We build small machines for soft-fruit growers. Their pickers lose much of the day walking full crates to the packing point, so we want a self-driving fruit-carrying field robot to do that walk.

1. Volume: 40 a year.
2. Load: two 600 × 400 mm crates, 100 kg together, with their centre up to 150 mm above the load surface. They must not slide off. Loading height 450 to 600 mm.
3. Paths: at most 950 mm wide, 1,800 mm long and 1,500 mm high. It clears 90 mm ridges and turns round within a 2 m circle.
4. Travel: 5 km/h laden on the level. It climbs, descends and parks on 12 degrees of earth or grass, laden.
5. Mass: at most 110 kg empty, because it is rolled up a van's ramp.
6. Energy: it uses our growers' 48 V chargers. Four hours per charge, moving half the time. One person changes the battery in the field with the crates still on; the battery weighs at most 15 kg.
7. Guidance: it finds its way in the open and under tunnels, notices people and posts on every side, and works after dusk. A picker sends it off with one press.
8. Stopping: a person at either end can stop it, and one stuck contact must not defeat that. One person can push a dead robot out of the row, and letting go of the release must brake it.
9. Weather: rain, mud and hosing, IP65, 0 to 35 °C.
10. Service: a failed wheel drive is changed on the farm with hand tools.

Our shop and its regular suppliers cover machining, sheet and tube work, welding, casting, forging, moulding, extrusion, printing, gear cutting, rubber, electronics and coating.

---

**What the brief asks of the machine**

1. **Load cases.** I allow 91 kg for the empty robot, so 191 kg laden, or 1,874 N. On 12 degrees gravity pulls with 390 N, and soft ground adds about 147 N (8% rolling resistance). That is 536 N, or 536 / 4 × 0.165 m = 22 N m at each wheel. The rear wheels carry about 710 N each on that climb. I take three times that, 2.1 kN, as the bump load.

**Turning and driving in a narrow path**

2. **Skid steering on four fixed wheels.** Steered front wheels with 35 degrees of lock on the 580 mm wheelbase turn about a point 580 / tan 35° = 828 mm from the centreline. The far side of the deck then sweeps a circle of over 2.4 m, which misses the 2 m target. Driving the two sides at different speeds turns the robot about its middle within about 1.72 m, set by the rear bumper. The price is scrubbing torque: about 50 N m a wheel on dry concrete (0.8 × 468 N × 290/355 × 0.165 m), plus a little rolling resistance.

3. **The drive sits inside the wheel.** Inboard gearmotors would need chains in the mud beside the body. A gearless hub motor needs about 20 times the torque of a 70 × 18 mm motor. At 110 mm diameter it would be some 150 mm long, in a rim 88 mm wide. So each wheel has a 1.25 N m frameless motor and a 25:1 planetary reducer.
   - Continuous: 1.25 × 25 × 0.9 = 28 N m, against the reducer's 30.
   - Peak: 3.5 × 25 × 0.8 = 70 N m, against the reducer's 75.
   - Speed: 2,400 / 25 = 96 rpm, or 1.66 m/s on a 330 mm tyre.

4. **One fixed spindle carries everything.** This 6061 turning houses brake, motor and reducer. Two 90 × 115 × 13 bearings, 43 mm between centres, stand either side of the wheel's mid-plane, so the reducer carries torque only. Their outer rings are shrunk 0.07 mm into the aluminium hub. At 60 °C, 0.07 − 115 × 11.6e-6 × 40 leaves 0.017 mm of grip. But an R7 bore may be 0.029 larger and a ring 0.015 smaller, which would free the ring, so the bore must be held to 114.93 mm at most. The hub is also the rim, so no joint can leak air under the tyre's beads.

5. **Steel axle beams.** Each is a 60 × 60 × 2 tube under the floor. A bump at the wheel, 180 mm outboard of the lugs, gives 2,130 × 180 / 8,680 = 44 MPa, against S235's 235. The beam is also the dry duct for the drive cables. No cable crosses a turning joint.

**Carrying crates over the wheels**

6. **Deck above the tyres.** The load surface is at 535 mm and its skirt ends at 472 mm, 142 mm above the tyres. Crates lie across the deck, each within stops that leave 606 × 404 mm. They stand as far forward as the mast braces allow, with their middle 139 mm behind the middle of the wheelbase.

7. **Aluminium deck and body.** The deck skin is about 1.25 m². In 2 mm aluminium it weighs 6.7 kg, in 1.5 mm steel 15 kg. A steel tube frame adds another 8 kg or so. That alone takes the robot to about 108 kg, before the body is changed. So the frame is 30 × 50 × 2 tube in 6063 and the sheets are 5052. Steel stays in the beams and guards.

**Energy in and out**

8. **Battery low and forward.** A 48 V, 25 Ah pack of 11 kg slides through a front hatch onto a blind-mating plug. A pack under the deck cover would have to wait for the crates to come off. At the front it also balances the load behind the middle.

9. **Descents.** On hard ground (3% rolling resistance), laden on 12 degrees, about (390 − 55) N × 1.66 m/s = 556 W comes back at the wheels. A full pack can't take it, so a 600 W resistor hangs in open air behind the body, in a slotted cage.

**Seeing and stopping**

10. **Sensors.** A braced mast carries the lidar, for use under tunnels, and the satellite antenna. The head holds a stereo camera and four lamps. Eight ultrasonic sensors look out from the head and round the skirt.

11. **Stops and brakes.** Two stop buttons, on the head and in the rear skirt, lie in a two-channel loop. One relay drops the main contactor; the other cuts the gate drivers and closes the brakes. Each brake holds 1.5 × 25 / 0.165 = 227 N at the ground. For pushing, a small standby battery lifts the brakes only while a shrouded button is held.

**Making 40 a year**

- Body, deck and head: laser-cut and bent sheet, welded. This needs no tooling, and self-clinching nuts give threads in thin sheet. The skirts' short ends at the deck seam are filed round before coating, since hands pass there.
- Frames: sawn and drilled tube. Sleeves are welded in where screws clamp across a tube.
- Wheel parts: turned, with related seats cut in one chucking.
- Beams: welded, galvanised inside and out, then powder coated.
- Lidar bracket: printed in ASA, since it wraps round the mast.
- Bought: tyres, motors, reducers, brakes, bearings, seals, battery, computer, sensors, sockets and latch. Circuit boards are made to our layout.

**Assembly and service**

1. Weld and coat the body; fit latch, runners, dock, sockets and resistor.
2. Build each wheel drive on the bench. Pass its plugs through the beam, bolt it on with five screws and clamp the cable grommet.
3. Bolt both axles under the floor and plug them in.
4. Lower in the power plate with its boards, fit controller and computer, and shut the lid.
5. Bolt on the deck frame, rivet the pans, then add sensors, guards, mast and head.
6. Slide in the battery; prove stops and brake release with the wheels on blocks.

A failed drive leaves with its wheel: two plugs, the grommet frame and five screws. Body electronics are reached through the deck cover and lid.

**Check against the brief**

| Need | Verdict |
|---|---|
| Crates, 100 kg | Met: two places, 50 kg each; whether the 10 mm stops hold them on bumps is to be tested |
| Loading height | Met: 535 mm, between 450 and 600 |
| Size | Met: 834 × 1,580 × 1,358 mm, against 950 × 1,800 × 1,500 |
| 90 mm ridges | Met empty: 105 mm under the spindle flanges. Laden, the tyres may squash by 15 mm, which leaves just 90; to be measured, and more squash asks for stiffer or larger tyres |
| 2 m turning circle | Met on size, 1.72 m; scrubbing torque to be tested |
| 5 km/h | Met: 6 km/h |
| 12 degrees, climbing | Met by calculation on dry ground: 24 N m at the rear wheels if the front ones slip at 0.6 grip, against 28. At 0.4, as on wet grass, they need 31, and at 0.3, about the least that still climbs, 34. Both are above the motor's continuous rating and the reducer's 30, but with half the time at rest 34 heats the motor like √(34² / 2) = 24. The reducer's life at 34 is to be worked out with its maker. Grip on wet grass and the motors' heat on the longest climb are to be tested; motors that overheat there need a longer stack |
| 12 degrees, descending | To be tested: the resistor's 600 W is a free-air rating, and it sits in a cage |
| 12 degrees, parking | Met: the brakes of the two lower wheels alone give 454 N against 390, whichever way it faces |
| 110 kg | Estimated at 81 to 91 kg; to be weighed |
| 48 V, four hours | To be tested: 1,200 Wh / (147 N × 1.66 m/s / 0.7 / 2 + 80 W for electronics, brakes and lamps) = 4.7 h. Whether the growers' chargers suit isn't shown: their end voltage, against the pack's 15 × 3.65 = 54.8 V, and their plug are to be asked of the buyer |
| Battery change | Met by layout: 11 kg, the crates stay on, and a loose tray bears the pack past the bumper; the tray is to be tried |
| Guidance, obstacles, dusk | Equipment fitted, with a send button in the rear skirt for the one press; to be tested |
| Stops and pushing | Two channels throughout; to be proved on every robot. Pushing it laden on soft, level ground takes 1,874 × 0.08 = 150 N plus the drives' drag, which is to be measured |
| IP65, 0 to 35 °C | To be tested; the body has a leak-test port |
| Drive change | Met in layout; to be timed |

**Trade-offs, and what stays open**

- The rear overhang is long. Laden, the robot tips backward at about 25 degrees, and at about 24 with only the rear crate; the controller stops at 15.
- The rear bumper is no step: about 57 kg on it tips the empty robot. Two legs of the deck frame's own tube, welded under its rear corners, catch it at about 25 degrees. Their feet hang 170 mm up and reach 397 mm behind the rear axle. With the tyres squashed by 15 mm, 93 mm stay under them while the front wheels stand on a 90 mm ridge, and 72 mm at the foot of a 12-degree slope. A 2 m ramp to a van's floor at 700 mm has about 20 degrees, which they clear too. Then 100 kg on the bumper bends each leg by 54,000 / 3,900 = 14 MPa, against about 65 beside a weld in 6063; the jolt of the fall is to be tested. The tail drops by some 260 mm first, so a no-step sign on the rear skirt must also keep people off.
- The battery's grip lies about 410 mm behind the front of the bumper, a long reach for 11 kg. So each robot comes with a loose tray of 1 mm stainless sheet, 690 mm long, that bears the pack until it is clear of the bumper. A lip 150 mm wide hooks over the sill between the runners, and takes 1 of the 2 mm between sill and pack. The tray's floor is 290 mm wide, to spare the hatch's seal, and two ears bear on the front wall beside the hatch. A leg at the outer end adjusts from 120 to 320 mm, for ridges and furrows of 90 mm and for tyres squashed by 15 mm. With 20 mm sides, the pack at mid-span gives 14,600 / 247 = 59 MPa, against about 200 for stainless sheet.
- The valve caps stand 2 mm outside the tyres and can be knocked.
- The lidar hides part of the sky ahead of the antenna.

**A tail that tips, and a climb that wet grass can defeat**

The model that follows has the tail's legs and feet, but not the sign or the loose tray. The jolt on the feet and the use of the tray are tested before release, because both keep people from harm. The climb waits for its test on wet grass: below 536 / 1,833 = 0.29 grip all four wheels slip, whatever the gearing. If the grass gives less than that, the tyres must get a deeper tread.

design.py (build123d, millimetres) builds the pieces and their assembly, and ends with product, the parts list, where each made piece names the folder of its shop programs. Its other words: bodies: what moves as one, the first standing still; joins: how the copies of a body hold; joints: a tree, each at 0 in the pose drawn; stops: copies that meet at the end of a range; couples: gears, screws, belts and cables; rolls: how it runs on the floor; order: each copy with the way it comes from, and how far; show: about six seconds of the product at work; along: threaded on before the wire is fixed; carries: the load of its use; yearly: how many are made in a year; spec: the ratings, loads, sizes and flows of such a product; drives: what moves each axis; tools: tool points with their payload; harnesses: wires and cables with their ends, holds and runs, cut to length. Part 1 of 4:

FILE: design.py
"""Four-wheel, skid-steered fruit carrier with in-wheel drives, a load deck, a sensor head and a lidar mast."""
import math

from build123d import *


# The front faces -y; +x is the robot's left. All wall thicknesses are usual ones

# ---- Running gear
TRACK, WHEELBASE = 710, 580
TYRE_D, TYRE_W, GROOVES = 330, 120, 22
AXLE_Z = TYRE_D / 2
BEAD_D, RIM_W, RIM_FLANGE_D, RIM_WELL_D = 152, 88, 174, 126  # a 3.50 x 6 drop-centre rim for tubeless tyres
BEAD_W, BEAD_TAPER, BEAD_STRETCH, HUMP_D = 14, 5, 3, 151.5
TOE_D = BEAD_D - 2 * BEAD_W * math.tan(math.radians(BEAD_TAPER))
BEAM, BEAM_WALL, BEAM_R = 60, 2, 4
END_PLATE_D, END_PLATE_T = 114, 6
BEAM_LUG, BEAM_LUG_X, BEAM_BOLT_PITCH = (60, 28, 6), 175, 90  # the bolts straddle the beam, and take the wheels' torque as a couple
BEAM_GROMMET_X, BEAM_GROMMET_HOLE = 105, 38  # the wheels' plugs pass this hole
LOOM_CABLES, LOOM_LANES, LOOM_GRIP = (7, 5), (8, -8), 0.5  # power and signal cable: across, place in the grommet, and its bores' undersize
GROMMET_FLANGE, GROMMET_CONE, GROMMET_NIP = (47, 2), (34, 28), 1  # the frame squeezes the flange by a quarter, and the cone round the cables
GROMMET_FRAME, GROMMET_SCREW_PITCH = (48, 72, 12.5), 58
RIVET_NUT_HOLE, RIVET_NUT_HEAD, RIVET_NUT_THREAD = 7, 1.5, (-5, -13)  # the frame is screwed down onto the nuts' heads
BEAM_DRAIN_X, BEAM_DRAIN_HOLE, BEAM_VENT_HOLE = 250, 8, 12

# ---- Wheel drive. z runs outward from the end plate; profiles are (diameter, z).
WHEEL_MID = 80
SPINDLE_X = TRACK / 2 - WHEEL_MID
BEAM_L = 2 * (SPINDLE_X - END_PLATE_T)
BRAKE_Z, BRAKE_L, BRAKE_PILOT_Z, STATOR_Z, SHIELD_Z, SPINDLE_L = 42, 32, 40.5, 62, 86, 112
HUB_Z, HUB_FACE, HUB_END, COVER_D, COVER_T = 32, 114, 128, 144, 4
WHEEL_BEARING_W, SPACER_L = 13, 30  # the inner spacer is as long as the hub's shoulder between the outer rings
ROTOR_BEARINGS_Z, WHEEL_BEARINGS_Z = (44, SHIELD_Z), (49, 49 + WHEEL_BEARING_W + SPACER_L)
HUB_SHOULDER_D, HUB_SHOULDER_Z = 109, (WHEEL_BEARINGS_Z[1] - SPACER_L, WHEEL_BEARINGS_Z[1])
NUT_Z, NUT_L, NUT_THREAD, NUT_PITCH = WHEEL_BEARINGS_Z[1] + WHEEL_BEARING_W, 6.5, 90, 1
NUT_RELIEF = (88.5, NUT_Z - 1.5, NUT_Z + 0.5)  # the nut can go 1.5 further; the narrowest bearings ask 0.4
NUT_OUTSIDE = [(96, 0), (96, 1), (104, 1), (105, 1.5), (105, NUT_L)]  # its nose bears on the inner ring alone
NUT_BORE, NUT_PIN_PCD, NUT_PIN_HOLE = [(NUT_THREAD + 1, 0), (NUT_THREAD, 0.5), (NUT_THREAD, NUT_L)], 98, (4, 3)
SEAL_TRACK, SEAL_SLEEVE_Z, SEAL_SLEEVE_L, SEAL_SLEEVE_T, SEAL_SLEEVE_GRIP = 100, 25, 20, 0.28, 0.09
HUB_COLLAR_D, LABYRINTH, GRASS_SHIELD_Z, GRASS_SHIELD_SEAT = 128, 1, 22, 101  # the standing shield laps over the hub's collar
HUB_COLLAR_Z = SEAL_SLEEVE_Z + LABYRINTH
OUTPUT_Z, CAP_Z = 129, 135
SPINDLE_SEAT = 89.96  # f6: the standing rings slide on
HUB_SEAT = 114.93  # R7: the turning rings drop into the hub at 100 C, and stay tight to 60 C
SPINDLE_OUTSIDE = [(118, -2), (119, -1.5), (119, 4), (103, 4), (103, GRASS_SHIELD_Z), (GRASS_SHIELD_SEAT, GRASS_SHIELD_Z), (GRASS_SHIELD_SEAT, 24.5),
                   (SEAL_TRACK, SEAL_SLEEVE_Z), (SEAL_TRACK, SEAL_SLEEVE_Z + SEAL_SLEEVE_L), (97, WHEEL_BEARINGS_Z[0]), (SPINDLE_SEAT, WHEEL_BEARINGS_Z[0]),
                   (SPINDLE_SEAT, 111), (88.5, SPINDLE_L)]
GRASS_SHIELD_OUTSIDE = [(132, GRASS_SHIELD_Z), (134, GRASS_SHIELD_Z + 1), (134, HUB_Z - LABYRINTH)]
GRASS_SHIELD_INSIDE = [(HUB_COLLAR_D + 2 * LABYRINTH, HUB_Z - LABYRINTH), (HUB_COLLAR_D + 2 * LABYRINTH, SEAL_SLEEVE_Z), (GRASS_SHIELD_SEAT + 0.1, SEAL_SLEEVE_Z),
                       (GRASS_SHIELD_SEAT + 0.1, GRASS_SHIELD_Z + 0.4), (GRASS_SHIELD_SEAT + 0.9, GRASS_SHIELD_Z)]
SPINDLE_BRAKE_ROOM = [(115.3, -2), (114.3, -1.5), (114.3, 0), (77, 0), (76, 0.5), (76, BRAKE_PILOT_Z), (57, BRAKE_PILOT_Z), (56.05, 41), (56.05, BRAKE_Z),
                      (22, BRAKE_Z)]
SPINDLE_MOTOR_ROOM = [(74, SPINDLE_L), (73, 111.5), (73, 96), (72.5, 95.4), (72.5, SHIELD_Z), (70.7, SHIELD_Z), (70.05, 85.5), (70.05, STATOR_Z),
                      (68, STATOR_Z), (68, 52)]  # reducer, end shield and stator each have a seat of their own
SPINDLE_BEARING_BORE = [(27, 52), (25.99, 51.5), (25.99, 44), (22, 44)]
RIM_HALF = [(RIM_WELL_D, 14), (HUMP_D, 26), (HUMP_D, 27.5), (TOE_D, RIM_W / 2 - BEAD_W), (BEAD_D, RIM_W / 2), (RIM_FLANGE_D - 2, RIM_W / 2),
            (RIM_FLANGE_D, 45), (RIM_FLANGE_D, 47.5), (RIM_FLANGE_D - 1, HUB_END - WHEEL_MID)]  # well, hump, seat and flange, from the wheel's middle
RIM_OUTBOARD, RIM_INBOARD = ([(d, WHEEL_MID + side * z) for d, z in RIM_HALF] for side in (1, -1))
HUB_RECESS = [(149, HUB_END), (COVER_D + 1, 126), (COVER_D + 1, HUB_FACE)]
HUB_COLLAR = [(HUB_COLLAR_D - 1, HUB_COLLAR_Z), (HUB_COLLAR_D, HUB_COLLAR_Z + 0.5), (HUB_COLLAR_D, HUB_Z)]
HUB_SEAL_BORE = [(123, HUB_COLLAR_Z), (120, HUB_Z), (120, 44), (116, 44), (HUB_SEAT, 45), (HUB_SEAT, HUB_SHOULDER_Z[0]),
                 (HUB_SHOULDER_D, HUB_SHOULDER_Z[0])]  # seal and inboard bearing
HUB_BEARING_BORE = [(116, HUB_FACE), (HUB_SEAT, 113.5), (HUB_SEAT, HUB_SHOULDER_Z[1]), (HUB_SHOULDER_D, HUB_SHOULDER_Z[1])]
COVER_BACK = [(114, SPINDLE_L), (114.85, 112.4), (114.85, HUB_FACE), (COVER_D - 1, HUB_FACE), (COVER_D, 114.5)]
COVER_FRONT = [(74, CAP_Z), (78, 133), (110, 133), (116, 130), (116, HUB_FACE + COVER_T), (COVER_D - 1, HUB_FACE + COVER_T), (COVER_D, 117.5)]
COVER_INSIDE = [(110, SPINDLE_L), (109, 112.4), (109, OUTPUT_Z), (25, OUTPUT_Z), (24, 129.5), (24, CAP_Z)]
SHIELD_T = 9.8
SHIELD_OUTSIDE = [(71.8, 0), (72.52, 0.6), (72.52, SHIELD_T)]  # a light press, which two screws draw
SHIELD_INSIDE = [(27, 0), (25.99, 0.5), (25.99, 8.2), (22, 8.2), (22, SHIELD_T)]  # the bearing has 0.2 to spare along the axis
INNER_SPACER_OUTSIDE = [(96, 0), (96, 13.5), (107, 13.5), (108, 14), (108, 16), (107, 16.5), (96, 16.5), (96, SPACER_L)]  # its collar centres it
INNER_SPACER_BORE = [(92, 0), (90.3, 1.5), (90.3, SPACER_L - 1.5), (92, SPACER_L)]
SHAFT_BRAKE_END = [(7, 2), (7.98, 2.5), (7.98, 43), (9.2, 43), (10.01, 43.6), (10.01, 52), (14, 52), (14, 58), (43, 58)]
SHAFT_GEAR_END = [(7, 109), (7.98, 108.5), (7.98, 95), (9.2, 95), (10.01, 94.4), (10.01, SHIELD_Z), (14, SHIELD_Z), (14, 82), (39, 82), (39.95, 81.5),
                  (39.95, 60), (43, 60)]
SHAFT_Z, RING_WALL, READER_T = SHAFT_BRAKE_END[0][1], 1.5, 2  # the shaft's end, and the encoder's walls under its screws
READER_L, READER_SOCKET_AT, BRAKE_SOCKET_AT = 9, (0, -14), (0, -23)
KEY, KEY_L, KEY_FLOOR, KEYS_Z = 2, 8, 2.8, (33, 102)  # DIN 6885 keys of brake and sun
SPINDLE_PCD, BRAKE_PCD, READER_PCD, PULLER_PCD, REDUCER_PCD, OUTPUT_PCD, RIM_PCD, LEAD_PCD = 88, 48, 42, 50, 82, 44, 130, 65
LEAD_ANGLES, LEAD_HOLE, LEAD_HOLE_DEPTH = (245, 295), 10, 15.5  # ways for the motor's phases and its sensors' leads
RATIO, MOTOR_RPM = 25, 2400
VALVE_L, VALVE_CAP = 27, (9.5, 9, 1)  # the stem ends 8 above the cover's dome, so that an inflator's chuck goes on; its cap: across, long, thick

# ---- Body
BODY_W, BODY_L, BODY_CORNER = 456, 730, 38
FLOOR_Z, FLOOR_T, WALL_T, BODY_TOP, TOP_T = 175, 3, 2.5, 483, 6
WALL_Z = FLOOR_Z + FLOOR_T
WALL_H = BODY_TOP - TOP_T - WALL_Z
BEAM_Z = FLOOR_Z - BEAM / 2
AXLE_PAD, AXLE_PAD_CORNER = (70, 120, 5), 28  # leads the beam's bolts into floor and side wall
WHEEL_SOCKETS_X, WHEEL_SOCKET_Y = (207, 178), 150  # power and signal
OPENING, LID, LID_T = (336, 650), (384, 698), 2.5
GASKET_T, GASKET_GAP, GASKET_W = 6, 4, 7  # soft closed-cell EPDM foam (ASTM D1056 2A1, 25 kPa), squeezed by a third
HATCH_W, HATCH_H, HINGE_Z, KNUCKLE_D, HINGE_L, LOCK_Z = 312, 148, 202, 7, 296, 332
HATCH_Z = HINGE_Z + 4
HINGE_LEAF, HATCH_RIB, HATCH_RIB_Z = 15, (280, 16, 4), 308
DOORWAY, DOORWAY_Z = (296, 120), 286  # the opening that the hatch's gasket surrounds
REBATE, REBATE_Z, REBATE_BAND = (316, 172), 270, 5  # the room between front wall and hatch frame
TUNNEL_W, TUNNEL_TOP, TUNNEL_T, TUNNEL_Y, BULKHEAD_Y = 286, 354, 2, -331, -27
FLARE, FLARE_Z, FLARE_ANGLE = (100, 24), 280, 20  # the tunnel's mouth opens out to the doorway's width
BATTERY, BATTERY_Y = (280, 300, 114), -181
BATTERY_BACK = BATTERY_Y + BATTERY[1] / 2
BATTERY_PAD, BATTERY_PAD_X = (25, 90, BULKHEAD_Y - BATTERY_BACK), 115  # the pack's rear stops
SLIDE_W, BONDED_SEAL_T = 15, 1
RUNNER, RUNNER_RAMP, RUNNER_X, RUNNER_SCREWS_Y = (324.5, 50), (24, 3), 90, (-121, -241)  # under the pack, from below the sill
GUIDE, GUIDE_RAMP, GUIDE_X, GUIDE_SCREWS_Y = (300, 8.5), (28, 6), 78, (-60, -290)  # over it, with 1.5 of play
DOCK_X, DOCK_Z, DOCK_SCREW_PITCH, DOCK_PIN_PITCH = -33, 275, 50, 16
KEY_SWITCH_AT = (-235, 434)  # y, z
FRONT_SOCKETS = {"head": (-172, 400), "camera": (75, 400), "lidar": (125, 400), "antenna": (165, 400)}  # x, z
VENT_AT = (-165, 440)  # x, z, beside the braking resistor's warm air
DECK_SOCKET_AT = (-170, 440)  # y, z
RADIO_SOCKETS_AT = [(-255, 452), (-215, 452)]  # y, z
SADDLE_AT, SADDLE_H, TEST_PORT_Z = (-41, 446), 12, 432

# ---- Electrics in the body
POWER_PLATE, POWER_PLATE_Y, POWER_PLATE_T, POWER_PLATE_Z = (328, 308), 160, 2, FLOOR_Z + 14
DRIVE_BOARD, POWER_BOARD, CONTROL_BOARD, LAMP_BOARD = (70, 120), (130, 150), (110, 150), (90, 50)
BOARD_T, BOARD_INSET, BOARD_LIFT, LAMP_BOARD_LIFT = 1.6, 5, 12, 8
CONTACTOR_AT, CONVERTER_AT, COMPUTER_AT = (-45, 90), (45, 75), (70, -130)
CONTACTOR_FEET, CONVERTER_FEET = [(-27, 0), (27, 0)], [(0, -44), (0, 44)]
COMPUTER_FEET = [(x, y) for x in (-45, 45) for y in (-52, 52)]
COMPUTER_JACKS = [(55, -30, 22), (55, 0, 22)]
STANDBY_AT, STANDBY_FEET = (70, 290), [(0, -46), (0, 46)]  # x, z on the bulkhead

# ---- Braking resistor, in the open air behind the body; its z runs outward from the heat shield
RESISTOR_Z, RESISTOR_BODY, RESISTOR_FINS, RESISTOR_LIFT = 330, (280, 120, 18), (35, 8, 1.5, 26), 8  # fins: number, pitch, thick, high
RESISTOR_FOOT, RESISTOR_FOOT_T, RESISTOR_CABLE_AT, RESISTOR_CABLE_D = (110, 82), 2, (-35, -40), 9
HEAT_SHIELD, HEAT_SHIELD_T, HEAT_SHIELD_LIFT = (310, 184), 1, 14  # bright sheet, on standoffs from the rear wall's inside
CAGE, CAGE_T, CAGE_FOOT = (298, 144, 60), 2.5, 16  # short and stiff enough for the tumbler, which rounds its slots
CAGE_SLOT, CAGE_SLOT_PITCH, CAGE_SLOTS = 7, 11, 25

# ---- Deck
DECK_W, DECK_FRONT, DECK_SEAM, DECK_CORNER = 800, -590, -236, 56
DECK_REAR = 680
DECK_TOP, DECK_T, SKIRT = 535, 2, 63
DECK_MID = (DECK_FRONT + DECK_REAR) / 2
BEARER_W, BEARER_H, BEARER_WALL, BEARER_R, BEARER_X = 30, 50, 2, 3, 211
BEARER_Z = BODY_TOP + BEARER_H / 2
BEARER_L = DECK_REAR - DECK_FRONT - 2 * (DECK_T + BEARER_W)
TAIL_FOOT, TAIL_FOOT_Z = (70, 74, 5), 170  # stops a tipping tail at 25 degrees, and clears ridges and the van's ramp
TAIL_LEG_L, TAIL_LEG_Y = BODY_TOP - TAIL_FOOT_Z - TAIL_FOOT[2], DECK_REAR - DECK_T - BEARER_R - BEARER_H / 2
CROSS_L, TIE_L, TIE_Y, OUTRIGGER_L, OUTRIGGERS_Y = 676, 2 * BEARER_X - BEARER_W, 376, 169, (DECK_SEAM, 200, 540)
DECK_COVER, DECK_COVER_T, DECK_COVER_SCREW = (412, 756), DECK_T, (120, 366)  # flush with the pans; comes off to reach the lid and the deck's bolts
COVER_RIB, COVER_RIBS_Y, FINGER_HOLE, FINGER_HOLE_Y = (388, 25, 3), (-180, -60, 60, 180), 25, 320
COVER_THREAD, COVER_HOLE, COVER_SINK, BOSS_SINK = 4, 6.4, 9, 5.6  # screws and rivets are countersunk, so that the crates stand flat
PLUG_ROOM, DRAIN_HOLE, DRAIN_INSET = 23, 8, 15  # round the plugs over the deck's bolts; drains at the long bearers' ends
CRATE_ROOM, CRATE_FRONT = (606, 404), -270  # two 600 x 400 crates, as far forward as the braces allow
CRATE_STOP, CRATE_STOP_X = (70, 10, 10), 263
LOAD_Y = CRATE_FRONT + CRATE_ROOM[1] + CRATE_STOP[1] / 2
SEAM_HOLE_X, SEAM_HOLE_OFFSET = 384, 14
DECK_BOLTS_Y, BEARER_RIVETS_Y, CROSS_RIVETS_X = (-290, 0, 290), (-480, 470), (130, 328)
OUTRIGGER_RIVETS_X, TIE_RIVET = (245, SEAM_HOLE_X), (160, 391)
BUTTONS_X = {"stop": 150, "send": -150}  # in the rear skirt, clear of the load and behind the bumper
RELEASE_Y = 596  # in the left skirt: whoever holds it stands beside the robot's path
TERMINATOR_AT = (-345, -440)  # under the deck, by the last sonar of the chain
MAST_GROMMET_AT, AERIAL_AT = (145, -520), (285, -430)

# ---- Guards and bumpers; their y runs from the plane of the hoops
TUBE_D, TUBE_WALL, TUBE_BEND = 20, 2, 30
HOOP_X, HOOP_LOW, HOOP_TOP, SHOULDER_X, SHOULDER_Z, UPRIGHT_X = 339, 471, 594, 272, 547, 278
LUG_X, LUG_H, LUG_T, LUG_SCREW_PITCH = 312, 58, 6, 26
BUMPER_Z, BUMPER_KNEE, BUMPER_END = 459, (200, -129), (354, -40)
ARM_W, ARM_T, ARM_X, ARM_L, LINK_X, LINK_L = 25, 6, 70, 124, 295, 68
GUARD_OFFSET = LUG_T + TUBE_D / 2
STAY_X, STAY_BOLT_Y, STAY_FOOT, FOOT_T = 200, 600, (42, 74), 4
STAY_L = (HOOP_TOP - DECK_TOP - FOOT_T) / math.sin(math.radians(45))
FRONT_HOOP = [(0, HOOP_TOP), (HOOP_X, HOOP_TOP), (HOOP_X, HOOP_LOW), (0, HOOP_LOW)]
REAR_HOOP = [(0, HOOP_TOP), (SHOULDER_X, HOOP_TOP), (HOOP_X, SHOULDER_Z), (HOOP_X, HOOP_LOW), (0, HOOP_LOW)]
BUMPER = [(-BUMPER_END[0], BUMPER_END[1]), (-BUMPER_KNEE[0], BUMPER_KNEE[1]), BUMPER_KNEE, BUMPER_END]

# ---- Sensor head; its x runs across, y up and z forward from the middle of its back
HEAD_Z, HEAD_H, HEAD_DEPTH, HEAD_T = 556, 156, 84, 1.5
FACE_W, CHEEK_L, FACE_T = 388, 116, 2
FACE_LIP, FACE_LIP_PLAY = 16, 0.5  # the face laps over the tray like a lid, and its lips keep it straight on the gasket
TRAY_H = HEAD_H - 2 * (FACE_T + FACE_LIP_PLAY)
HEAD_GASKET_T, HEAD_GASKET_GAP, HEAD_GASKET_END = 8, 5, 12  # the lid's foam, squeezed by 37%, and by 28% in the two creases
HEAD_FRAME_T, HEAD_FRAME_H, HEAD_FRAME_BAND = 3, TRAY_H - 2 * HEAD_T, 15
HEAD_WEB_X, HEAD_WEB_W = 181.5, 10  # a web beside each crease keeps frame and gasket square
HEAD_FRAME_DEPTH = FACE_T + HEAD_GASKET_GAP + HEAD_FRAME_T  # from the outside of the face to the back of the frame
HEAD_FRAME_END = (HEAD_DEPTH - HEAD_T) * math.sqrt(2) - HEAD_FRAME_DEPTH  # along the cheek, where the frame meets the tray's back
HEAD_MOUNT_X, HEAD_SCREWS_Z = 200, (510, 570)
WINDOW, WINDOW_R, WINDOW_Y, WINDOW_T = (202, 34), 13, 20, 3
PANE, PANE_R, WINDOW_TAPE_T = (WINDOW[0] + 20, WINDOW[1] + 20), 16, 1  # the pane laps the opening all round, on foam tape
LAMP, LAMP_SCREW_PITCH, LAMPS_ALONG = (30, 100), 87, (31, 76)
FACE_SCREW_X, FACE_SCREW_Y, CHEEK_SCREWS_ALONG = 161, 67, (16, 95)
HEAD_SONAR_Y = -46
HEAD_STOP_AT, HEAD_SOCKET_AT, HEAD_GLAND_AT = (117, 43), (-45, 42), (140, 52)  # x, z
CAMERA, CAMERA_Z, CAMERA_SCREW_PITCH, CAMERA_BRACKET_T, CAMERA_BRACKET_DROP, CAMERA_CABLE_D = (175, 30, 33), 59, 50, 2, 17, 4.5
LAMP_BOARD_AT, HEAD_VENT_AT = (-125, -28), (165, 5)

# ---- Mast
MAST, MAST_TOP = 40, 1257
MAST_Y = DECK_FRONT + DECK_T + BEARER_W / 2
MAST_SLOT = [(20, 4.1), (15.7, 4.1), (15.7, 10), (13, 10), (7.8, 4.8)]  # half of a slot 8
MAST_VOID, MAST_VOID_AT = 5, 15
ANGLE_W, ANGLE_T, MAST_BOLT_X, MAST_SCREWS_Z = 26, 3, 44, (30, 75)
BRACE_D, BRACE_WALL, BRACE_Z = 25, 2, 1070
PIVOT_H, BRACKET_LEG, TONGUE_T, TONGUE_ROOT, EYE_NECK, EYE_COLLAR = 22, 13, 8, 18, 20, 24
EYE_PROFILE = [(16, -10), (22, -7), (22, EYE_NECK), (BRACE_D, EYE_NECK), (BRACE_D, EYE_COLLAR), (20.7, EYE_COLLAR), (20.7, 53), (18.7, 54)]
LIDAR_REACH, LIDAR_D, LIDAR_PCD, LIDAR_PLATE_T = 112, 90, 64, 5
LIDAR_BRACKET_H, LIDAR_BRACKET_W, LIDAR_BRACKET_REACH, LIDAR_BRACKET_SCREW = 57, 48, 66, 14
LIDAR_PLATE_SCREWS = [(-13, -45), (13, -45)]

# ---- Holes
CLEAR = {3: 3.4, 4: 4.5, 5: 5.5, 6: 6.6, 8: 9}
PITCH = {3: 0.5, 4: 0.7, 5: 0.8, 6: 1, 8: 1.25}
THREAD_DEPTH = {3: 8, 4: 12, 5: 10, 6: 14, 8: 20}  # of blind holes
CLINCH = {3: (4.2, 6.3, 1.5), 4: (5.4, 7.9, 2), 8: (10.5, 12.7, 5.5)}  # shank, body, height
SLEEVE, SLEEVE_HOLE = {6: (12, 2.5), 8: (16, 3)}, {6: 12.2, 8: 16.25}  # across and wall, by screw
STANDOFF, STANDOFF_END = {3: 4.2, 4: 7.1, 5: 7.1}, 3  # across; the closed end of a blind one
BUTTON_HOLE, SONAR_HOLE, SOCKET_HOLE, ACCESS_HOLE = 22.3, 18.3, 16.3, 16
RIVET_HOLE, PAN_RIVET_HOLE, RIVET_SINK = 4.9, 5.5, 8  # the welded frame is drilled through its own pans
SONAR_WAY, BUTTON_WAY = 38, 40  # in the rear bearer
TAPPING_PILOT, GUIDE_PILOT, VALVE_WAY = (3.8, 22), (2.7, 11), (6.8, 20)  # diameter and depth
VALVE_THREAD, VALVE_HOLE = 11, 11

UP = (Align.CENTER, Align.CENTER, Align.MIN)
CUT = Mode.SUBTRACT
SIDES = (1, -1)


def polar(pcd, angles):
    return [(pcd / 2 * math.cos(math.radians(a)), pcd / 2 * math.sin(math.radians(a))) for a in angles]


def around(at, offsets):
    return [(at[0] + x, at[1] + y) for x, y in offsets]


def board_holes(size):
    return [(i * (size[0] / 2 - BOARD_INSET), j * (size[1] / 2 - BOARD_INSET)) for i in SIDES for j in SIDES]


def facing(origin, z, y=(0, 0, 1)):
    """The place whose z and y point the given ways."""
    return Plane(origin, x_dir=Vector(y).cross(Vector(z)), z_dir=z).location


def point(place, *xyz):
    return tuple((place * Pos(*xyz)).position)


def way(place, *xyz):
    return tuple((place * Pos(*xyz)).position - place.position)


# ---- Hole patterns
SPINDLE_SCREWS = polar(SPINDLE_PCD, range(-20, 201, 55))
BRAKE_SCREWS = polar(BRAKE_PCD, range(90, 360, 120))
READER_SCREWS, PULLER_THREADS = (polar(pcd, (0, 180)) for pcd in (READER_PCD, PULLER_PCD))
REDUCER_SCREWS, OUTPUT_SCREWS, RIM_SCREWS = (polar(pcd, range(0, 360, 60)) for pcd in (REDUCER_PCD, OUTPUT_PCD, RIM_PCD))
LEAD_HOLES, VALVE_AT = polar(LEAD_PCD, LEAD_ANGLES), polar(RIM_PCD, [270])
NUT_PINS = polar(NUT_PIN_PCD, range(0, 360, 90))
GROMMET_SCREWS = [(0, s * GROMMET_SCREW_PITCH / 2) for s in SIDES]
RESISTOR_FEET = [(s * RESISTOR_FOOT[0], e * RESISTOR_FOOT[1]) for s in SIDES for e in SIDES]
RUNNER_SCREWS = [(s * RUNNER_X, y) for s in SIDES for y in RUNNER_SCREWS_Y]
GUIDE_SCREWS = [(s * GUIDE_X, y) for s in SIDES for y in GUIDE_SCREWS_Y]
BEARER_DRAINS = [(0, e * (BEARER_L / 2 - DRAIN_INSET)) for e in SIDES]
BUTTON_WAYS = [(-x, 0) for x in BUTTONS_X.values()]
PLATE_SCREWS = [(s * 72, POWER_PLATE_Y + e * 144) for s in SIDES for e in SIDES]
LID_SCREWS = [(s * 180, y) for s in SIDES for y in range(-300, 301, 150)] + [(s * 70, e * 337) for s in SIDES for e in SIDES]
DECK_BOLTS = [(s * BEARER_X, y) for s in SIDES for y in DECK_BOLTS_Y]
TAIL_LEGS = [(s * BEARER_X, TAIL_LEG_Y) for s in SIDES]
DECK_RIVETS = [(s * x, y) for s in SIDES for x, y in (
    *((BEARER_X, y) for y in BEARER_RIVETS_Y), *((x, y - SEAM_HOLE_OFFSET) for x in OUTRIGGER_RIVETS_X for y in OUTRIGGERS_Y),
    *((x, y) for x in CROSS_RIVETS_X for y in (MAST_Y, 2 * DECK_MID - MAST_Y)), *((TIE_RIVET[0], e * TIE_RIVET[1]) for e in SIDES))]
DECK_COVER_SCREWS = [(s * DECK_COVER_SCREW[0], e * DECK_COVER_SCREW[1]) for e in SIDES for s in SIDES]
TIE_BOSSES, TIE_RIVETS = ([(s * x, y - TIE_Y) for s in SIDES] for x, y in (DECK_COVER_SCREW, TIE_RIVET))
POWER_FEET = around(CONTACTOR_AT, CONTACTOR_FEET) + around(CONVERTER_AT, CONVERTER_FEET)
LUG_SCREWS = [(s * LUG_X, e * LUG_SCREW_PITCH / 2) for s in SIDES for e in SIDES]
HEAD_SCREWS = [(s * HEAD_MOUNT_X, z - HEAD_Z) for s in SIDES for z in HEAD_SCREWS_Z]
LIDAR_SCREWS = polar(LIDAR_PCD, range(30, 360, 120))

# ---- Places. Wheels count front left, front right, rear right, rear left.
FLIP = Rot(180, 0, 0)
CORNERS = [(1, -1), (-1, -1), (-1, 1), (1, 1)]
WHEELS = [facing((s * SPINDLE_X, e * WHEELBASE / 2, AXLE_Z), (s, 0, 0)) for s, e in CORNERS]
BEAMS = [Rot(0, 0, turn) * Pos(0, -WHEELBASE / 2, BEAM_Z) for turn in (0, 180)]
BEAM_DRAINS, BEAM_VENT = [Pos(s * BEAM_DRAIN_X, 0, -BEAM / 2) * FLIP for s in SIDES], facing((0, BEAM / 2, 0), (0, 1, 0))
BEAM_BOLTS = [(s * BEAM_LUG_X, (e * WHEELBASE + f * BEAM_BOLT_PITCH) / 2) for s, e in CORNERS for f in SIDES]
BEAM_LUGS = [Pos(s * BEAM_LUG_X, (e * WHEELBASE + f * BEAM) / 2, FLOOR_Z - BEAM_LUG[2]) * Rot(0, 0, 90 - 90 * f) for s, e in CORNERS for f in SIDES]
BEAM_GROMMETS = [facing((s * BEAM_GROMMET_X, e * (WHEELBASE - BEAM) / 2, BEAM_Z), (0, -e, 0), (s, 0, 0)) for s, e in CORNERS]
AXLE_PADS = [facing((s * BEAM_LUG_X, e * WHEELBASE / 2, WALL_Z + AXLE_PAD[2] * (s != e)), (0, 0, s * e), (0, e, 0)) for s, e in CORNERS]
POWER_SOCKETS, WHEEL_SOCKETS = ([Pos(s * x, e * WHEEL_SOCKET_Y, WALL_Z) * FLIP for s, e in CORNERS] for x in WHEEL_SOCKETS_X)
FRONT_WALL, REAR_WALL = (facing((0, -e * BODY_L / 2, WALL_Z), (0, e, 0)) for e in SIDES)
LEFT_WALL, RIGHT_WALL = (facing((s * BODY_W / 2, 0, WALL_Z), (-s, 0, 0)) for s in SIDES)
BULKHEAD = facing((0, BULKHEAD_Y, WALL_Z), (0, 1, 0))
TUNNEL = facing((0, 0, TUNNEL_TOP), (0, 0, -1), (0, 1, 0))
HATCH = facing((0, -BODY_L / 2, HATCH_Z), (0, 1, 0))
HINGE = facing((0, -BODY_L / 2, HINGE_Z), (0, 1, 0))
LOCK = facing((0, -BODY_L / 2, LOCK_Z), (0, -1, 0))
DOCK = facing((DOCK_X, BULKHEAD_Y + WALL_T, DOCK_Z), (0, 1, 0))
DOCK_SCREWS = [DOCK * Pos(s * DOCK_SCREW_PITCH / 2, 0) for s in SIDES]
KEY_SWITCH = facing((-BODY_W / 2, *KEY_SWITCH_AT), (-1, 0, 0))
SOCKETS = {name: facing((x, WALL_T - BODY_L / 2, z), (0, -1, 0)) for name, (x, z) in FRONT_SOCKETS.items()}
DECK_SOCKET = facing((BODY_W / 2 - WALL_T, *DECK_SOCKET_AT), (1, 0, 0))
RADIO_SOCKETS = [facing((BODY_W / 2 - WALL_T, *at), (1, 0, 0)) for at in RADIO_SOCKETS_AT]
SADDLE_SCREWS = [facing((s * BODY_W / 2, *SADDLE_AT), (s, 0, 0), (0, -1, 0)) for s in SIDES]
TEST_PORT = facing(((BODY_CORNER - BODY_W) / 2, (BODY_CORNER - BODY_L) / 2, TEST_PORT_Z), (-1, -1, 0))  # for the body's leak test; a screw shuts it
STANDBY = facing((STANDBY_AT[0], BULKHEAD_Y + WALL_T, STANDBY_AT[1]), (0, 1, 0))
STANDBY_SCREWS = [STANDBY * Pos(foot) for foot in STANDBY_FEET]
RESISTOR_WALL = facing((0, BODY_L / 2 - WALL_T, RESISTOR_Z), (0, 1, 0))
RESISTOR = RESISTOR_WALL * Pos(0, 0, HEAT_SHIELD_LIFT + HEAT_SHIELD_T)
RESISTOR_POSTS, RESISTOR_GLAND = [RESISTOR_WALL * Pos(foot) for foot in RESISTOR_FEET], RESISTOR_WALL * Pos(RESISTOR_CABLE_AT) * FLIP
VENT = facing((VENT_AT[0], BODY_L / 2, VENT_AT[1]), (0, 1, 0))
DRIVE_BOARDS = [Pos(s * 127, POWER_PLATE_Y - 15 + e * 68, POWER_PLATE_Z + BOARD_LIFT) * Rot(0, 0, 90 - 90 * s) for s, e in CORNERS]
POWER_BOARD_AT = Pos(0, 225, POWER_PLATE_Z + BOARD_LIFT)
CONTROL_BOARD_AT = Pos(-78, -170, TUNNEL_TOP - TUNNEL_T + BOARD_LIFT)
PLATE_POSTS = [b * Pos(p) for b in DRIVE_BOARDS for p in board_holes(DRIVE_BOARD)] + [POWER_BOARD_AT * Pos(p) for p in board_holes(POWER_BOARD)]
TUNNEL_POSTS = [CONTROL_BOARD_AT * Pos(p) for p in board_holes(CONTROL_BOARD)]
DECK = facing((0, 0, DECK_TOP), (0, 0, -1), (0, 1, 0))
DECK_ENDS = [facing((0, DECK_FRONT, BEARER_Z), (0, -1, 0)), facing((0, DECK_REAR, BEARER_Z), (0, 1, 0))]
CORNER_SONARS = [facing((s * (DECK_W - DECK_CORNER) / 2, DECK_MID + e * (DECK_REAR - DECK_MID - DECK_CORNER / 2), BEARER_Z), (s, e, 0)) for s, e in CORNERS]
DECK_SONARS = CORNER_SONARS + [facing((s * DECK_W / 2, DECK_MID, BEARER_Z), (s, 0, 0)) for s in SIDES] + DECK_ENDS[1:]
BUTTONS = {**{name: DECK_ENDS[1] * Pos(at) for name, at in zip(BUTTONS_X, BUTTON_WAYS)}, "release": facing((DECK_W / 2, RELEASE_Y, BEARER_Z), (1, 0, 0))}
TERMINATOR = Pos(*TERMINATOR_AT, DECK_TOP - DECK_T) * FLIP
AERIAL = Pos(*AERIAL_AT, DECK_TOP)
CRATE_PITCH = CRATE_ROOM[1] + CRATE_STOP[1]
CRATE_STOPS = ([Pos(s * CRATE_STOP_X, LOAD_Y + k * CRATE_PITCH, DECK_TOP) for k in (-1, 0, 1) for s in SIDES]
               + [Pos(s * (CRATE_ROOM[0] + CRATE_STOP[1]) / 2, LOAD_Y + e * CRATE_PITCH / 2, DECK_TOP) * Rot(0, 0, 90) for s, e in CORNERS])
GUARDS = [Pos(0, DECK_FRONT - GUARD_OFFSET), Pos(0, DECK_REAR + GUARD_OFFSET) * Rot(0, 0, 180)]  # the rear bumper is like the front one
HEAD = facing((0, DECK_FRONT - 2 * GUARD_OFFSET, HEAD_Z), (0, -1, 0))
FACE = Pos(0, 0, HEAD_DEPTH) * Rot(0, 180, 0)
HEAD_SONAR = Pos(0, HEAD_SONAR_Y, HEAD_DEPTH)
HEAD_FRAME = FACE * Pos(0, 0, FACE_T + HEAD_GASKET_GAP)
HEAD_GASKET_DEPTH = FACE_T - (HEAD_GASKET_T - HEAD_GASKET_GAP) / 2
HEAD_STOP = facing((HEAD_STOP_AT[0], TRAY_H / 2, HEAD_STOP_AT[1]), (0, 1, 0))
HEAD_SOCKET, HEAD_GLAND = (facing((x, inset - TRAY_H / 2, z), (0, -1, 0)) for (x, z), inset in ((HEAD_SOCKET_AT, HEAD_T), (HEAD_GLAND_AT, 0)))
HEAD_VENT = Pos(HEAD_VENT_AT) * FLIP
CAMERA_SHELF = Pos(0, WINDOW_Y - CAMERA[1] / 2, HEAD_T)
CAMERA_AT = CAMERA_SHELF * Pos(0, CAMERA[1] / 2, CAMERA_Z)
BRACKET_SCREWS = [CAMERA_SHELF * Pos(s * CAMERA_SCREW_PITCH / 2, -CAMERA_BRACKET_DROP, -HEAD_T) for s in SIDES]
LAMP_POSTS = around(LAMP_BOARD_AT, board_holes(LAMP_BOARD))
MAST_ANGLES = [Pos(0, MAST_Y, DECK_TOP) * Rot(0, 0, 90 - 90 * s) for s in SIDES]
LIDAR = Pos(0, MAST_Y - LIDAR_REACH, MAST_TOP + LIDAR_PLATE_T)


def on_cheek(side, along, y=0):
    """A place on one of the head's swept-back ends, z outward."""
    return Pos(side * FACE_W / 2, y, HEAD_DEPTH) * Rot(0, side * 45, 0) * Pos(side * along, 0)


def on_mast(side, z):
    return facing((side * MAST / 2, MAST_Y, z), (side, 0, 0))


def brace_places(side):
    """The two brackets of a brace, each turned about its screw until its leg lies along the brace, and the two eyes."""
    seats = [Vector(side * MAST / 2, MAST_Y, BRACE_Z), Vector(side * SEAM_HOLE_X, DECK_SEAM + SEAM_HOLE_OFFSET, DECK_TOP)]
    normals, pins = [Vector(side, 0, 0), Vector(0, 0, 1)], [Vector(), Vector()]
    for _ in range(8):
        ends = [s + n * PIVOT_H + p * (BRACKET_LEG - TONGUE_T / 2) for s, n, p in zip(seats, normals, pins)]
        alongs = [ends[1] - ends[0], ends[0] - ends[1]]
        pins = [a.cross(n).normalized() * side for a, n in zip(alongs, normals)]
    return ([Plane(s, x_dir=p, z_dir=n).location for s, p, n in zip(seats, pins, normals)],
            [Plane(e, x_dir=p, z_dir=a).location for e, p, a in zip(ends, pins, alongs)])


LAMPS = [on_cheek(s, along) for s in SIDES for along in LAMPS_ALONG]
LAMP_SCREWS = [lamp * Pos(0, e * LAMP_SCREW_PITCH / 2) for lamp in LAMPS for e in SIDES]
FACE_SCREWS = ([Pos(s * FACE_SCREW_X, e * FACE_SCREW_Y, HEAD_DEPTH) for s in SIDES for e in SIDES]
               + [on_cheek(s, along, e * FACE_SCREW_Y) for s in SIDES for e in SIDES for along in CHEEK_SCREWS_ALONG])
FACE_POSTS = [screw * Pos(0, 0, -HEAD_FRAME_DEPTH) for screw in FACE_SCREWS]
BRACKETS, EYES = ([place for s in SIDES for place in brace_places(s)[k]] for k in (0, 1))
BRACE_L = (EYES[1].position - EYES[0].position).length - 2 * EYE_COLLAR
ANGLE_SCREWS = [on_mast(s, DECK_TOP + z) for s in SIDES for z in MAST_SCREWS_Z] + [on_mast(s, BRACE_Z) for s in SIDES]
CAP_SCREWS = [on_mast(s, MAST_TOP - LIDAR_BRACKET_SCREW) for s in SIDES]

# Adhesive tie mounts, z off the face that they stick to and y along the loom
LOOM_TIES_Y, WALL_TIES = (-420, -290, -50, 140, 330, 480), ((-140, 440), (80, 420), (200, 380))
TIE_MOUNTS = {
    **{f"motor {s} {k}": facing((s * (BODY_W / 2 - WALL_T), y, 260), (-s, 0, 0), (0, 1, 0)) for s in SIDES for k, y in enumerate((-70, 10))},
    **{f"key {k}": facing((WALL_T - BODY_W / 2, y, z), (1, 0, 0), (0, 1, 0)) for k, (y, z) in enumerate(WALL_TIES)},
    **{f"release {k}": facing((BODY_W / 2 - WALL_T, y, z), (-1, 0, 0), (0, 1, 0)) for k, (y, z) in enumerate(WALL_TIES[1:])},
    "link": Pos(-100, -45, TUNNEL_TOP),
    "deck lead": facing((60, -55, TUNNEL_TOP), (0, 0, 1), (1, 0, 0)),
    **{f"deck {s} {y}": facing((s * (BEARER_X + BEARER_W / 2), y, BODY_TOP + 12), (s, 0, 0), (0, 1, 0)) for s in SIDES for y in LOOM_TIES_Y},
    **{f"cross {s}": facing((s * BEARER_X, 545, BODY_TOP), (0, 0, -1), (1, 0, 0)) for s in SIDES},
    **{f"buttons {s}": facing((s * 110, 560, DECK_TOP - DECK_T), (0, 0, -1), (1, 0, 0)) for s in SIDES},
    **{f"head {k}": HEAD * Pos(*at, HEAD_T) * Rot(0, 0, 90) for k, at in enumerate(((100, -48), (62, -6), (100, -27)))},
}


# ---- Sketches and features that several pieces share

def outline(points, plane=Plane.XY):
    with BuildSketch(plane) as sketch:
        with BuildLine():
            Polyline(*points, close=True)
        make_face()
    return sketch.sketch


def section(profile):
    """Half of a round piece, from its (diameter, z) corners."""
    return outline([(d / 2, z) for d, z in profile], Plane.XZ)


def octagon(width, length, corner):
    x, y = width / 2, length / 2
    half = [(x - corner, -y), (x, corner - y), (x, y - corner), (x - corner, y)]
    return half + [(-a, -b) for a, b in half]


def box_section(width, height, wall, radius, plane=Plane.XY):
    with BuildSketch(plane) as sketch:
        RectangleRounded(width, height, radius)
        RectangleRounded(width - 2 * wall, height - 2 * wall, radius - wall, mode=CUT)
    return sketch.sketch


def boss(d, z0, z1, at=((0, 0),), mode=Mode.ADD):
    """A round boss from z0 to z1 at each place."""
    with Locations(*at), Locations((0, 0, z0)):
        Cylinder(d / 2, z1 - z0, align=UP, mode=mode)


def bore(d, z0, z1, at=((0, 0),)):
    boss(d, z0, z1, at, CUT)


def drilled(d, depth, z, side, at=((0, 0),)):
    """A hole from the face at z toward that side, which ends in the drill's point."""
    with Locations(*at), Locations(Pos(0, 0, z) * Rot(90 - 90 * side, 0, 0)):
        Cylinder(d / 2, depth, align=UP, mode=CUT)
        with Locations((0, 0, depth)):
            Cone(d / 2, 0, 0.3 * d, align=UP, mode=CUT)


def blind_thread(d, z, side, at=((0, 0),)):
    core = round(d - PITCH[d], 1)
    drilled(core, THREAD_DEPTH[d] + 2 * PITCH[d], z, side, at)
    bore(d, *sorted((z, z + side * THREAD_DEPTH[d])), at)


def countersunk(d, sink, z, side, at):
    """A hole through a sheet, sunk at 90 degrees from the face at z toward that side."""
    with Locations(*at), Locations(Pos(0, 0, z) * Rot(90 - 90 * side, 0, 0)):
        Cylinder(d / 2, sink / 2, align=UP, mode=CUT)
        Cone(sink / 2, d / 2, (sink - d) / 2, align=UP, mode=CUT)


def block(width, length, z0, z1, at=((0, 0),), mode=Mode.ADD):
    with Locations(*at), Locations((0, 0, z0)):
        Box(width, length, z1 - z0, align=UP, mode=mode)


def hexagon(across, z0, z1, mode=Mode.ADD):
    extrude(outline(polar(across / math.cos(math.pi / 6), range(0, 360, 60)), Plane.XY.offset(z0)), z1 - z0, dir=(0, 0, 1), mode=mode)


def pierce(d, places, piece=Location()):
    """A hole through the sheet under each fitting; piece is where the sheet itself lies."""
    bore(d, -4, 4, [piece.inverse() * place for place in places])


def setback(t, angle=90):
    """From the outside corner to the start of a bend whose inner radius is one thickness."""
    return 2 * t * math.tan(math.radians(angle / 2))


def flange(a, b, height, t, angle=90, plane=Plane.XY):
    """Bends a flange up from the edge a to b of a sheet that lies on the plane, left of that edge. The height counts from the outside corner."""
    a, b = plane.from_local_coords(a), plane.from_local_coords(b)
    along = (b - a).normalized()
    edge = Face(Wire.make_polygon([a, b, b + plane.z_dir * t, a + plane.z_dir * t]))
    axis = Axis(a + plane.z_dir * 2 * t, -along)
    onward = along.cross(plane.z_dir).rotate(Axis((0, 0, 0), -along), angle)
    revolve(edge, axis, angle)
    if height > setback(t, angle):
        extrude(edge.rotate(axis, angle), height - setback(t, angle), dir=onward)


def shortened(a, b, start, end):
    along = (Vector(b) - Vector(a)).normalized()
    return Vector(a) + along * start, Vector(b) - along * end


def bent_tube(corners):
    with BuildPart() as tube:
        with BuildLine() as path:
            FilletPolyline(*corners, radius=TUBE_BEND)
        with BuildSketch(Plane(corners[0], z_dir=Vector(corners[1]) - Vector(corners[0]))):
            Circle(TUBE_D / 2)
            Circle(TUBE_D / 2 - TUBE_WALL, mode=CUT)
        sweep(path=path.wire())
    return tube.part


def board(size):
    with BuildPart() as pcb:
        with BuildSketch():
            Rectangle(*size)
            with Locations(board_holes(size)):
                Circle(1.6, mode=CUT)
        extrude(amount=BOARD_T)
    return pcb.part


# ---- Made pieces: running gear

def make_beam():
    with BuildPart() as beam:
        extrude(box_section(BEAM, BEAM, BEAM_WALL, BEAM_R, Plane.YZ), BEAM_L / 2, both=True)
        entries = [facing((s * BEAM_GROMMET_X, BEAM / 2, 0), (0, 1, 0), (1, 0, 0)) for s in SIDES]
        pierce(BEAM_GROMMET_HOLE, entries)
        pierce(RIVET_NUT_HOLE, [entry * Pos(at) for entry in entries for at in GROMMET_SCREWS])
        pierce(BEAM_DRAIN_HOLE, BEAM_DRAINS)
        pierce(BEAM_VENT_HOLE, [BEAM_VENT])
    return beam.part


def make_beam_lug():
    with BuildPart() as lug:
        with BuildSketch() as sketch:
            Rectangle(*BEAM_LUG[:2], align=(Align.CENTER, Align.MIN))
            fillet(sketch.vertices().group_by(Axis.Y)[-1], 20)
        extrude(amount=BEAM_LUG[2])
        bore(CLEAR[8], 0, BEAM_LUG[2], [(0, (BEAM_BOLT_PITCH - BEAM) / 2)])
    return lug.part


def make_end_plate():
    with BuildPart() as plate:
        with BuildSketch():
            Circle(END_PLATE_D / 2)
            with Locations((0, BEAM_Z - AXLE_Z)):
                RectangleRounded(50, 50, 8, mode=CUT)  # the leads and their plugs pass into the beam
            with Locations(SPINDLE_SCREWS):
                Circle(CLEAR[6] / 2, mode=CUT)
        extrude(amount=END_PLATE_T)
    return plate.part

def make_spindle():
    """The fixed axle, which is also the housing of brake, motor and reducer."""
    with BuildPart() as spindle:
        revolve(section(SPINDLE_OUTSIDE + SPINDLE_MOTOR_ROOM + SPINDLE_BEARING_BORE + SPINDLE_BRAKE_ROOM[::-1]))
        root, z0, z1 = NUT_RELIEF
        revolve(section([(root, z0), (NUT_THREAD, z0), (NUT_THREAD, z1), (root, z1)]), mode=CUT)
        blind_thread(6, 0, 1, SPINDLE_SCREWS)
        bore(3, BRAKE_Z, BRAKE_Z + 10, BRAKE_SCREWS)
        blind_thread(4, SPINDLE_L, -1, REDUCER_SCREWS)
        drilled(LEAD_HOLE, LEAD_HOLE_DEPTH, BRAKE_PILOT_Z, 1, LEAD_HOLES)
    return spindle.part


def make_rotor_shaft():
    with BuildPart() as shaft:
        revolve(section([(0, SHAFT_Z), *SHAFT_BRAKE_END, *SHAFT_GEAR_END[::-1], (0, SHAFT_GEAR_END[0][1])]))
        blind_thread(3, SHAFT_Z, 1)
        with BuildSketch(Plane.ZX.offset(KEY_FLOOR)):
            with Locations([(z, 0) for z in KEYS_Z]):
                SlotOverall(KEY_L, KEY)
        extrude(amount=KEY, mode=CUT)
    return shaft.part


def make_end_shield():
    with BuildPart() as shield:
        revolve(section(SHIELD_OUTSIDE + SHIELD_INSIDE[::-1]))
        bore(4, 0, SHIELD_T, PULLER_THREADS)
    return shield.part


def make_hub():
    """Also the whole rim, so that no joint lies under a bead and no screw holds the air."""
    with BuildPart() as hub:
        revolve(section(HUB_COLLAR + RIM_INBOARD[::-1] + RIM_OUTBOARD + HUB_RECESS + HUB_BEARING_BORE + HUB_SEAL_BORE[::-1]))
        blind_thread(5, HUB_FACE, -1, RIM_SCREWS)
        bore(8, HUB_FACE - VALVE_THREAD, HUB_FACE, VALVE_AT)
        drilled(*VALVE_WAY, HUB_FACE, -1, VALVE_AT)  # air passes from the valve into the well
    return hub.part


def make_bearing_nut():
    """Clamps both inner rings and their spacer against the spindle's shoulder, whatever their widths: 100 N m with a pin spanner give 6 kN."""
    with BuildPart() as ring:
        revolve(section(NUT_OUTSIDE + NUT_BORE[::-1]))
        drilled(*NUT_PIN_HOLE, NUT_L, -1, NUT_PINS)
    return ring.part


def make_grass_shield():
    """Forms a labyrinth with the hub's collar, which is packed with grease."""
    with BuildPart() as shield:
        revolve(section(GRASS_SHIELD_OUTSIDE + GRASS_SHIELD_INSIDE))
    return shield.part


def make_inner_spacer():
    with BuildPart() as spacer:
        revolve(section(INNER_SPACER_OUTSIDE + INNER_SPACER_BORE[::-1]))
    return spacer.part


def make_wheel_cover():
    """Takes the reducer's torque to the hub."""
    with BuildPart() as cover:
        revolve(section(COVER_BACK + COVER_FRONT[::-1] + COVER_INSIDE[::-1]))
        bore(CLEAR[5], SPINDLE_L, CAP_Z, RIM_SCREWS + OUTPUT_SCREWS)
        bore(VALVE_HOLE, SPINDLE_L, CAP_Z, VALVE_AT)
    return cover.part


# ---- Made pieces: body

def make_floor():
    with BuildPart() as floor:
        extrude(outline(octagon(BODY_W, BODY_L, BODY_CORNER)), FLOOR_T)
        bore(CLEAR[8], 0, FLOOR_T, BEAM_BOLTS)
        pierce(SOCKET_HOLE, POWER_SOCKETS + WHEEL_SOCKETS, Pos(0, 0, FLOOR_Z))
        bore(CLEAR[5], 0, FLOOR_T, RUNNER_SCREWS)
        bore(STANDOFF[5], 0, FLOOR_T, PLATE_SCREWS)
    return floor.part


AXLE_PAD_NUTS = [(0, f * BEAM_BOLT_PITCH / 2) for f in SIDES]


def make_axle_pad():
    with BuildPart() as pad:
        with BuildSketch() as sketch:
            with Locations((BODY_W / 2 - WALL_T - BEAM_LUG_X, 0)):
                Rectangle(*AXLE_PAD[:2], align=(Align.MAX, Align.CENTER))
            chamfer(sketch.vertices().group_by(Axis.X)[-1].sort_by(Axis.Y)[-1], AXLE_PAD_CORNER)
        extrude(amount=AXLE_PAD[2])
        bore(CLINCH[8][0], 0, AXLE_PAD[2], AXLE_PAD_NUTS)
    return pad.part


def side_wall(place, fittings):
    half, cheek = BODY_L / 2 - BODY_CORNER - setback(WALL_T, 45), (BODY_CORNER - WALL_T) * math.sqrt(2)
    with BuildPart() as wall:
        block(2 * half, WALL_H, 0, WALL_T, [(0, WALL_H / 2)])
        flange((half, 0), (half, WALL_H), cheek, WALL_T, 45)
        flange((-half, WALL_H), (-half, 0), cheek, WALL_T, 45)
        for hole, places in fittings.items():
            pierce(hole, places, place)
    return wall.part


def make_left_wall():
    return side_wall(LEFT_WALL, {SOCKET_HOLE: [DECK_SOCKET, *RADIO_SOCKETS], CLEAR[4]: SADDLE_SCREWS[:1]})


def make_right_wall():
    return side_wall(RIGHT_WALL, {BUTTON_HOLE: [KEY_SWITCH], CLEAR[4]: SADDLE_SCREWS[1:], CLINCH[4][0]: [TEST_PORT]})


def end_wall():
    block(BODY_W - 2 * (BODY_CORNER - WALL_T), WALL_H, 0, WALL_T, [(0, WALL_H / 2)])


def make_rear_wall():
    with BuildPart() as wall:
        end_wall()
        pierce(SOCKET_HOLE, [VENT, RESISTOR_GLAND], REAR_WALL)
        pierce(STANDOFF[5], RESISTOR_POSTS, REAR_WALL)
    return wall.part


def make_heat_shield():
    with BuildPart() as shield:
        with BuildSketch():
            RectangleRounded(*HEAT_SHIELD, 5)
        extrude(amount=HEAT_SHIELD_T)
        bore(CLEAR[5], 0, HEAT_SHIELD_T, RESISTOR_FEET)
        bore(2 * RESISTOR_CABLE_D, 0, HEAT_SHIELD_T, [RESISTOR_CABLE_AT])
    return shield.part


def make_resistor_cage():
    """Keeps fingers and leaves off the resistor; air rises through its slots."""
    width, height, depth = CAGE
    back = setback(CAGE_T)
    x, y = width / 2 - back, height / 2 - back
    with BuildPart() as cage:
        with BuildSketch():
            Rectangle(2 * x, 2 * y)
            with GridLocations(CAGE_SLOT_PITCH, y - 4, CAGE_SLOTS, 2):
                SlotOverall(y - 12, CAGE_SLOT, rotation=90, mode=CUT)
        extrude(amount=CAGE_T)
        for s in SIDES:
            flange((s * x, s * (0.5 - y)), (s * x, s * (y - 0.5)), depth - 4, CAGE_T)
            flange((s * (x - 0.5), s * y), (s * (0.5 - x), s * y), depth - back, CAGE_T)
            side = Plane(facing((0, s * (height / 2 - CAGE_T), 0), (0, s, 0)))
            flange((x - 0.5, depth - back), (0.5 - x, depth - back), CAGE_FOOT + back, CAGE_T, plane=side)
            with BuildSketch(side), Locations((0, depth / 2)), GridLocations(CAGE_SLOT_PITCH, 0, CAGE_SLOTS, 1):
                SlotOverall(depth - 20, CAGE_SLOT, rotation=90)
            extrude(amount=CAGE_T, mode=CUT)
        bore(CLEAR[6], depth - CAGE_T, depth, RESISTOR_FEET)
    return cage.part


def make_front_wall():
    low, high = HINGE_Z - 4, HATCH_Z + HATCH_H + 1
    with BuildPart() as wall:
        end_wall()
        with BuildSketch(), Locations((0, (low + high) / 2 - WALL_Z)):
            RectangleRounded(HATCH_W + 2, high - low, 6)
        extrude(amount=WALL_T, mode=CUT)
        pierce(SOCKET_HOLE, SOCKETS.values(), FRONT_WALL)
        bore(4, 0, WALL_T, [(s * (HINGE_L / 2 + 5), REBATE_Z - REBATE[1] / 2 + 2 - WALL_Z) for s in SIDES])  # the rebate drains
    return wall.part


def make_bulkhead():
    height = TUNNEL_TOP - WALL_Z
    with BuildPart() as bulkhead:
        with BuildSketch():
            Rectangle(BODY_W - 2 * WALL_T, height, align=(Align.CENTER, Align.MIN))
            with Locations([(s * (BODY_W / 2 - WALL_T), height / 2) for s in SIDES]):
                RectangleRounded(90, 70, 20, mode=CUT)  # the front motors' looms pass here
            with Locations((-DOCK_X, DOCK_Z - WALL_Z)):
                RectangleRounded(32, 24, 2, mode=CUT)
        extrude(amount=WALL_T)
        pierce(CLINCH[4][0], DOCK_SCREWS + STANDBY_SCREWS, BULKHEAD)
    return bulkhead.part


def make_battery_tunnel():
    half = TUNNEL_W / 2 - setback(TUNNEL_T)
    corners = [(half, TUNNEL_Y), (half, BULKHEAD_Y), (-half, BULKHEAD_Y), (-half, TUNNEL_Y)]
    with BuildPart() as tunnel:
        extrude(outline(corners), TUNNEL_T)
        flange(*corners[:2], TUNNEL_TOP - WALL_Z, TUNNEL_T)
        flange(*corners[2:], TUNNEL_TOP - WALL_Z, TUNNEL_T)
        for s in SIDES:
            side = Plane(facing((s * (TUNNEL_W / 2 - TUNNEL_T), TUNNEL_Y, TUNNEL_TOP - FLARE_Z), (s, 0, 0), (0, 1, 0)))
            flange((-FLARE[0] / 2, 0), (FLARE[0] / 2, 0), FLARE[1], TUNNEL_T, FLARE_ANGLE, side)
        bore(3.9, 0, TUNNEL_T, GUIDE_SCREWS)
        pierce(STANDOFF[3], [post * Pos(0, 0, -BOARD_LIFT) for post in TUNNEL_POSTS], TUNNEL)
        pierce(CLINCH[4][0], [Pos(x, y, TUNNEL_TOP) for x, y in around(COMPUTER_AT, COMPUTER_FEET)], TUNNEL)
    return tunnel.part


def make_top_frame():
    with BuildPart() as frame:
        with BuildSketch():
            add(outline(octagon(BODY_W, BODY_L, BODY_CORNER)))
            RectangleRounded(*OPENING, 12, mode=CUT)
        extrude(amount=TOP_T)
        bore(STANDOFF[4], 0, TOP_T, LID_SCREWS)
        bore(CLINCH[8][0], 0, TOP_T, DECK_BOLTS)
    return frame.part


def lid_outline(hole):
    with BuildSketch() as sketch:
        RectangleRounded(*LID, 20)
        with Locations(LID_SCREWS):
            Circle(hole / 2, mode=CUT)
    return sketch.sketch


def make_lid():
    with BuildPart() as lid:
        extrude(lid_outline(CLEAR[4]), LID_T)
    return lid.part


def make_lid_gasket():
    with BuildPart() as gasket:
        with BuildSketch():
            add(lid_outline(STANDOFF[4]))
            RectangleRounded(*OPENING, 12, mode=CUT)
        extrude(amount=GASKET_T)
    return gasket.part


def make_hatch():
    with BuildPart() as hatch:
        with BuildSketch():
            RectangleRounded(HATCH_W, HATCH_H, 5, align=(Align.CENTER, Align.MIN))
        extrude(amount=WALL_T)
        with BuildSketch(), Locations((0, LOCK_Z - HATCH_Z)):  # double-D hole of a 19 mm cam lock
            Circle(9.65)
            Rectangle(16.3, 20, mode=Mode.INTERSECT)
        extrude(amount=WALL_T, mode=CUT)
    return hatch.part


def rib(size):
    with BuildPart() as strip:
        with BuildSketch() as sketch:
            Rectangle(*size[:2], align=(Align.CENTER, Align.MIN))
            fillet(sketch.vertices().group_by(Axis.Y)[-1], 10)
        extrude(amount=size[2])
    return strip.part


def make_hatch_rib():
    """Keeps the hatch's corners on the gasket."""
    return rib(HATCH_RIB)


def flat_ring(size, band, t, opening, offset=0):
    with BuildPart() as part:
        with BuildSketch():
            RectangleRounded(size[0] + 2 * band, size[1] + 2 * band, 5)
            with Locations((0, offset)):
                RectangleRounded(*opening, 2, mode=CUT)
        extrude(amount=t)
    return part.part
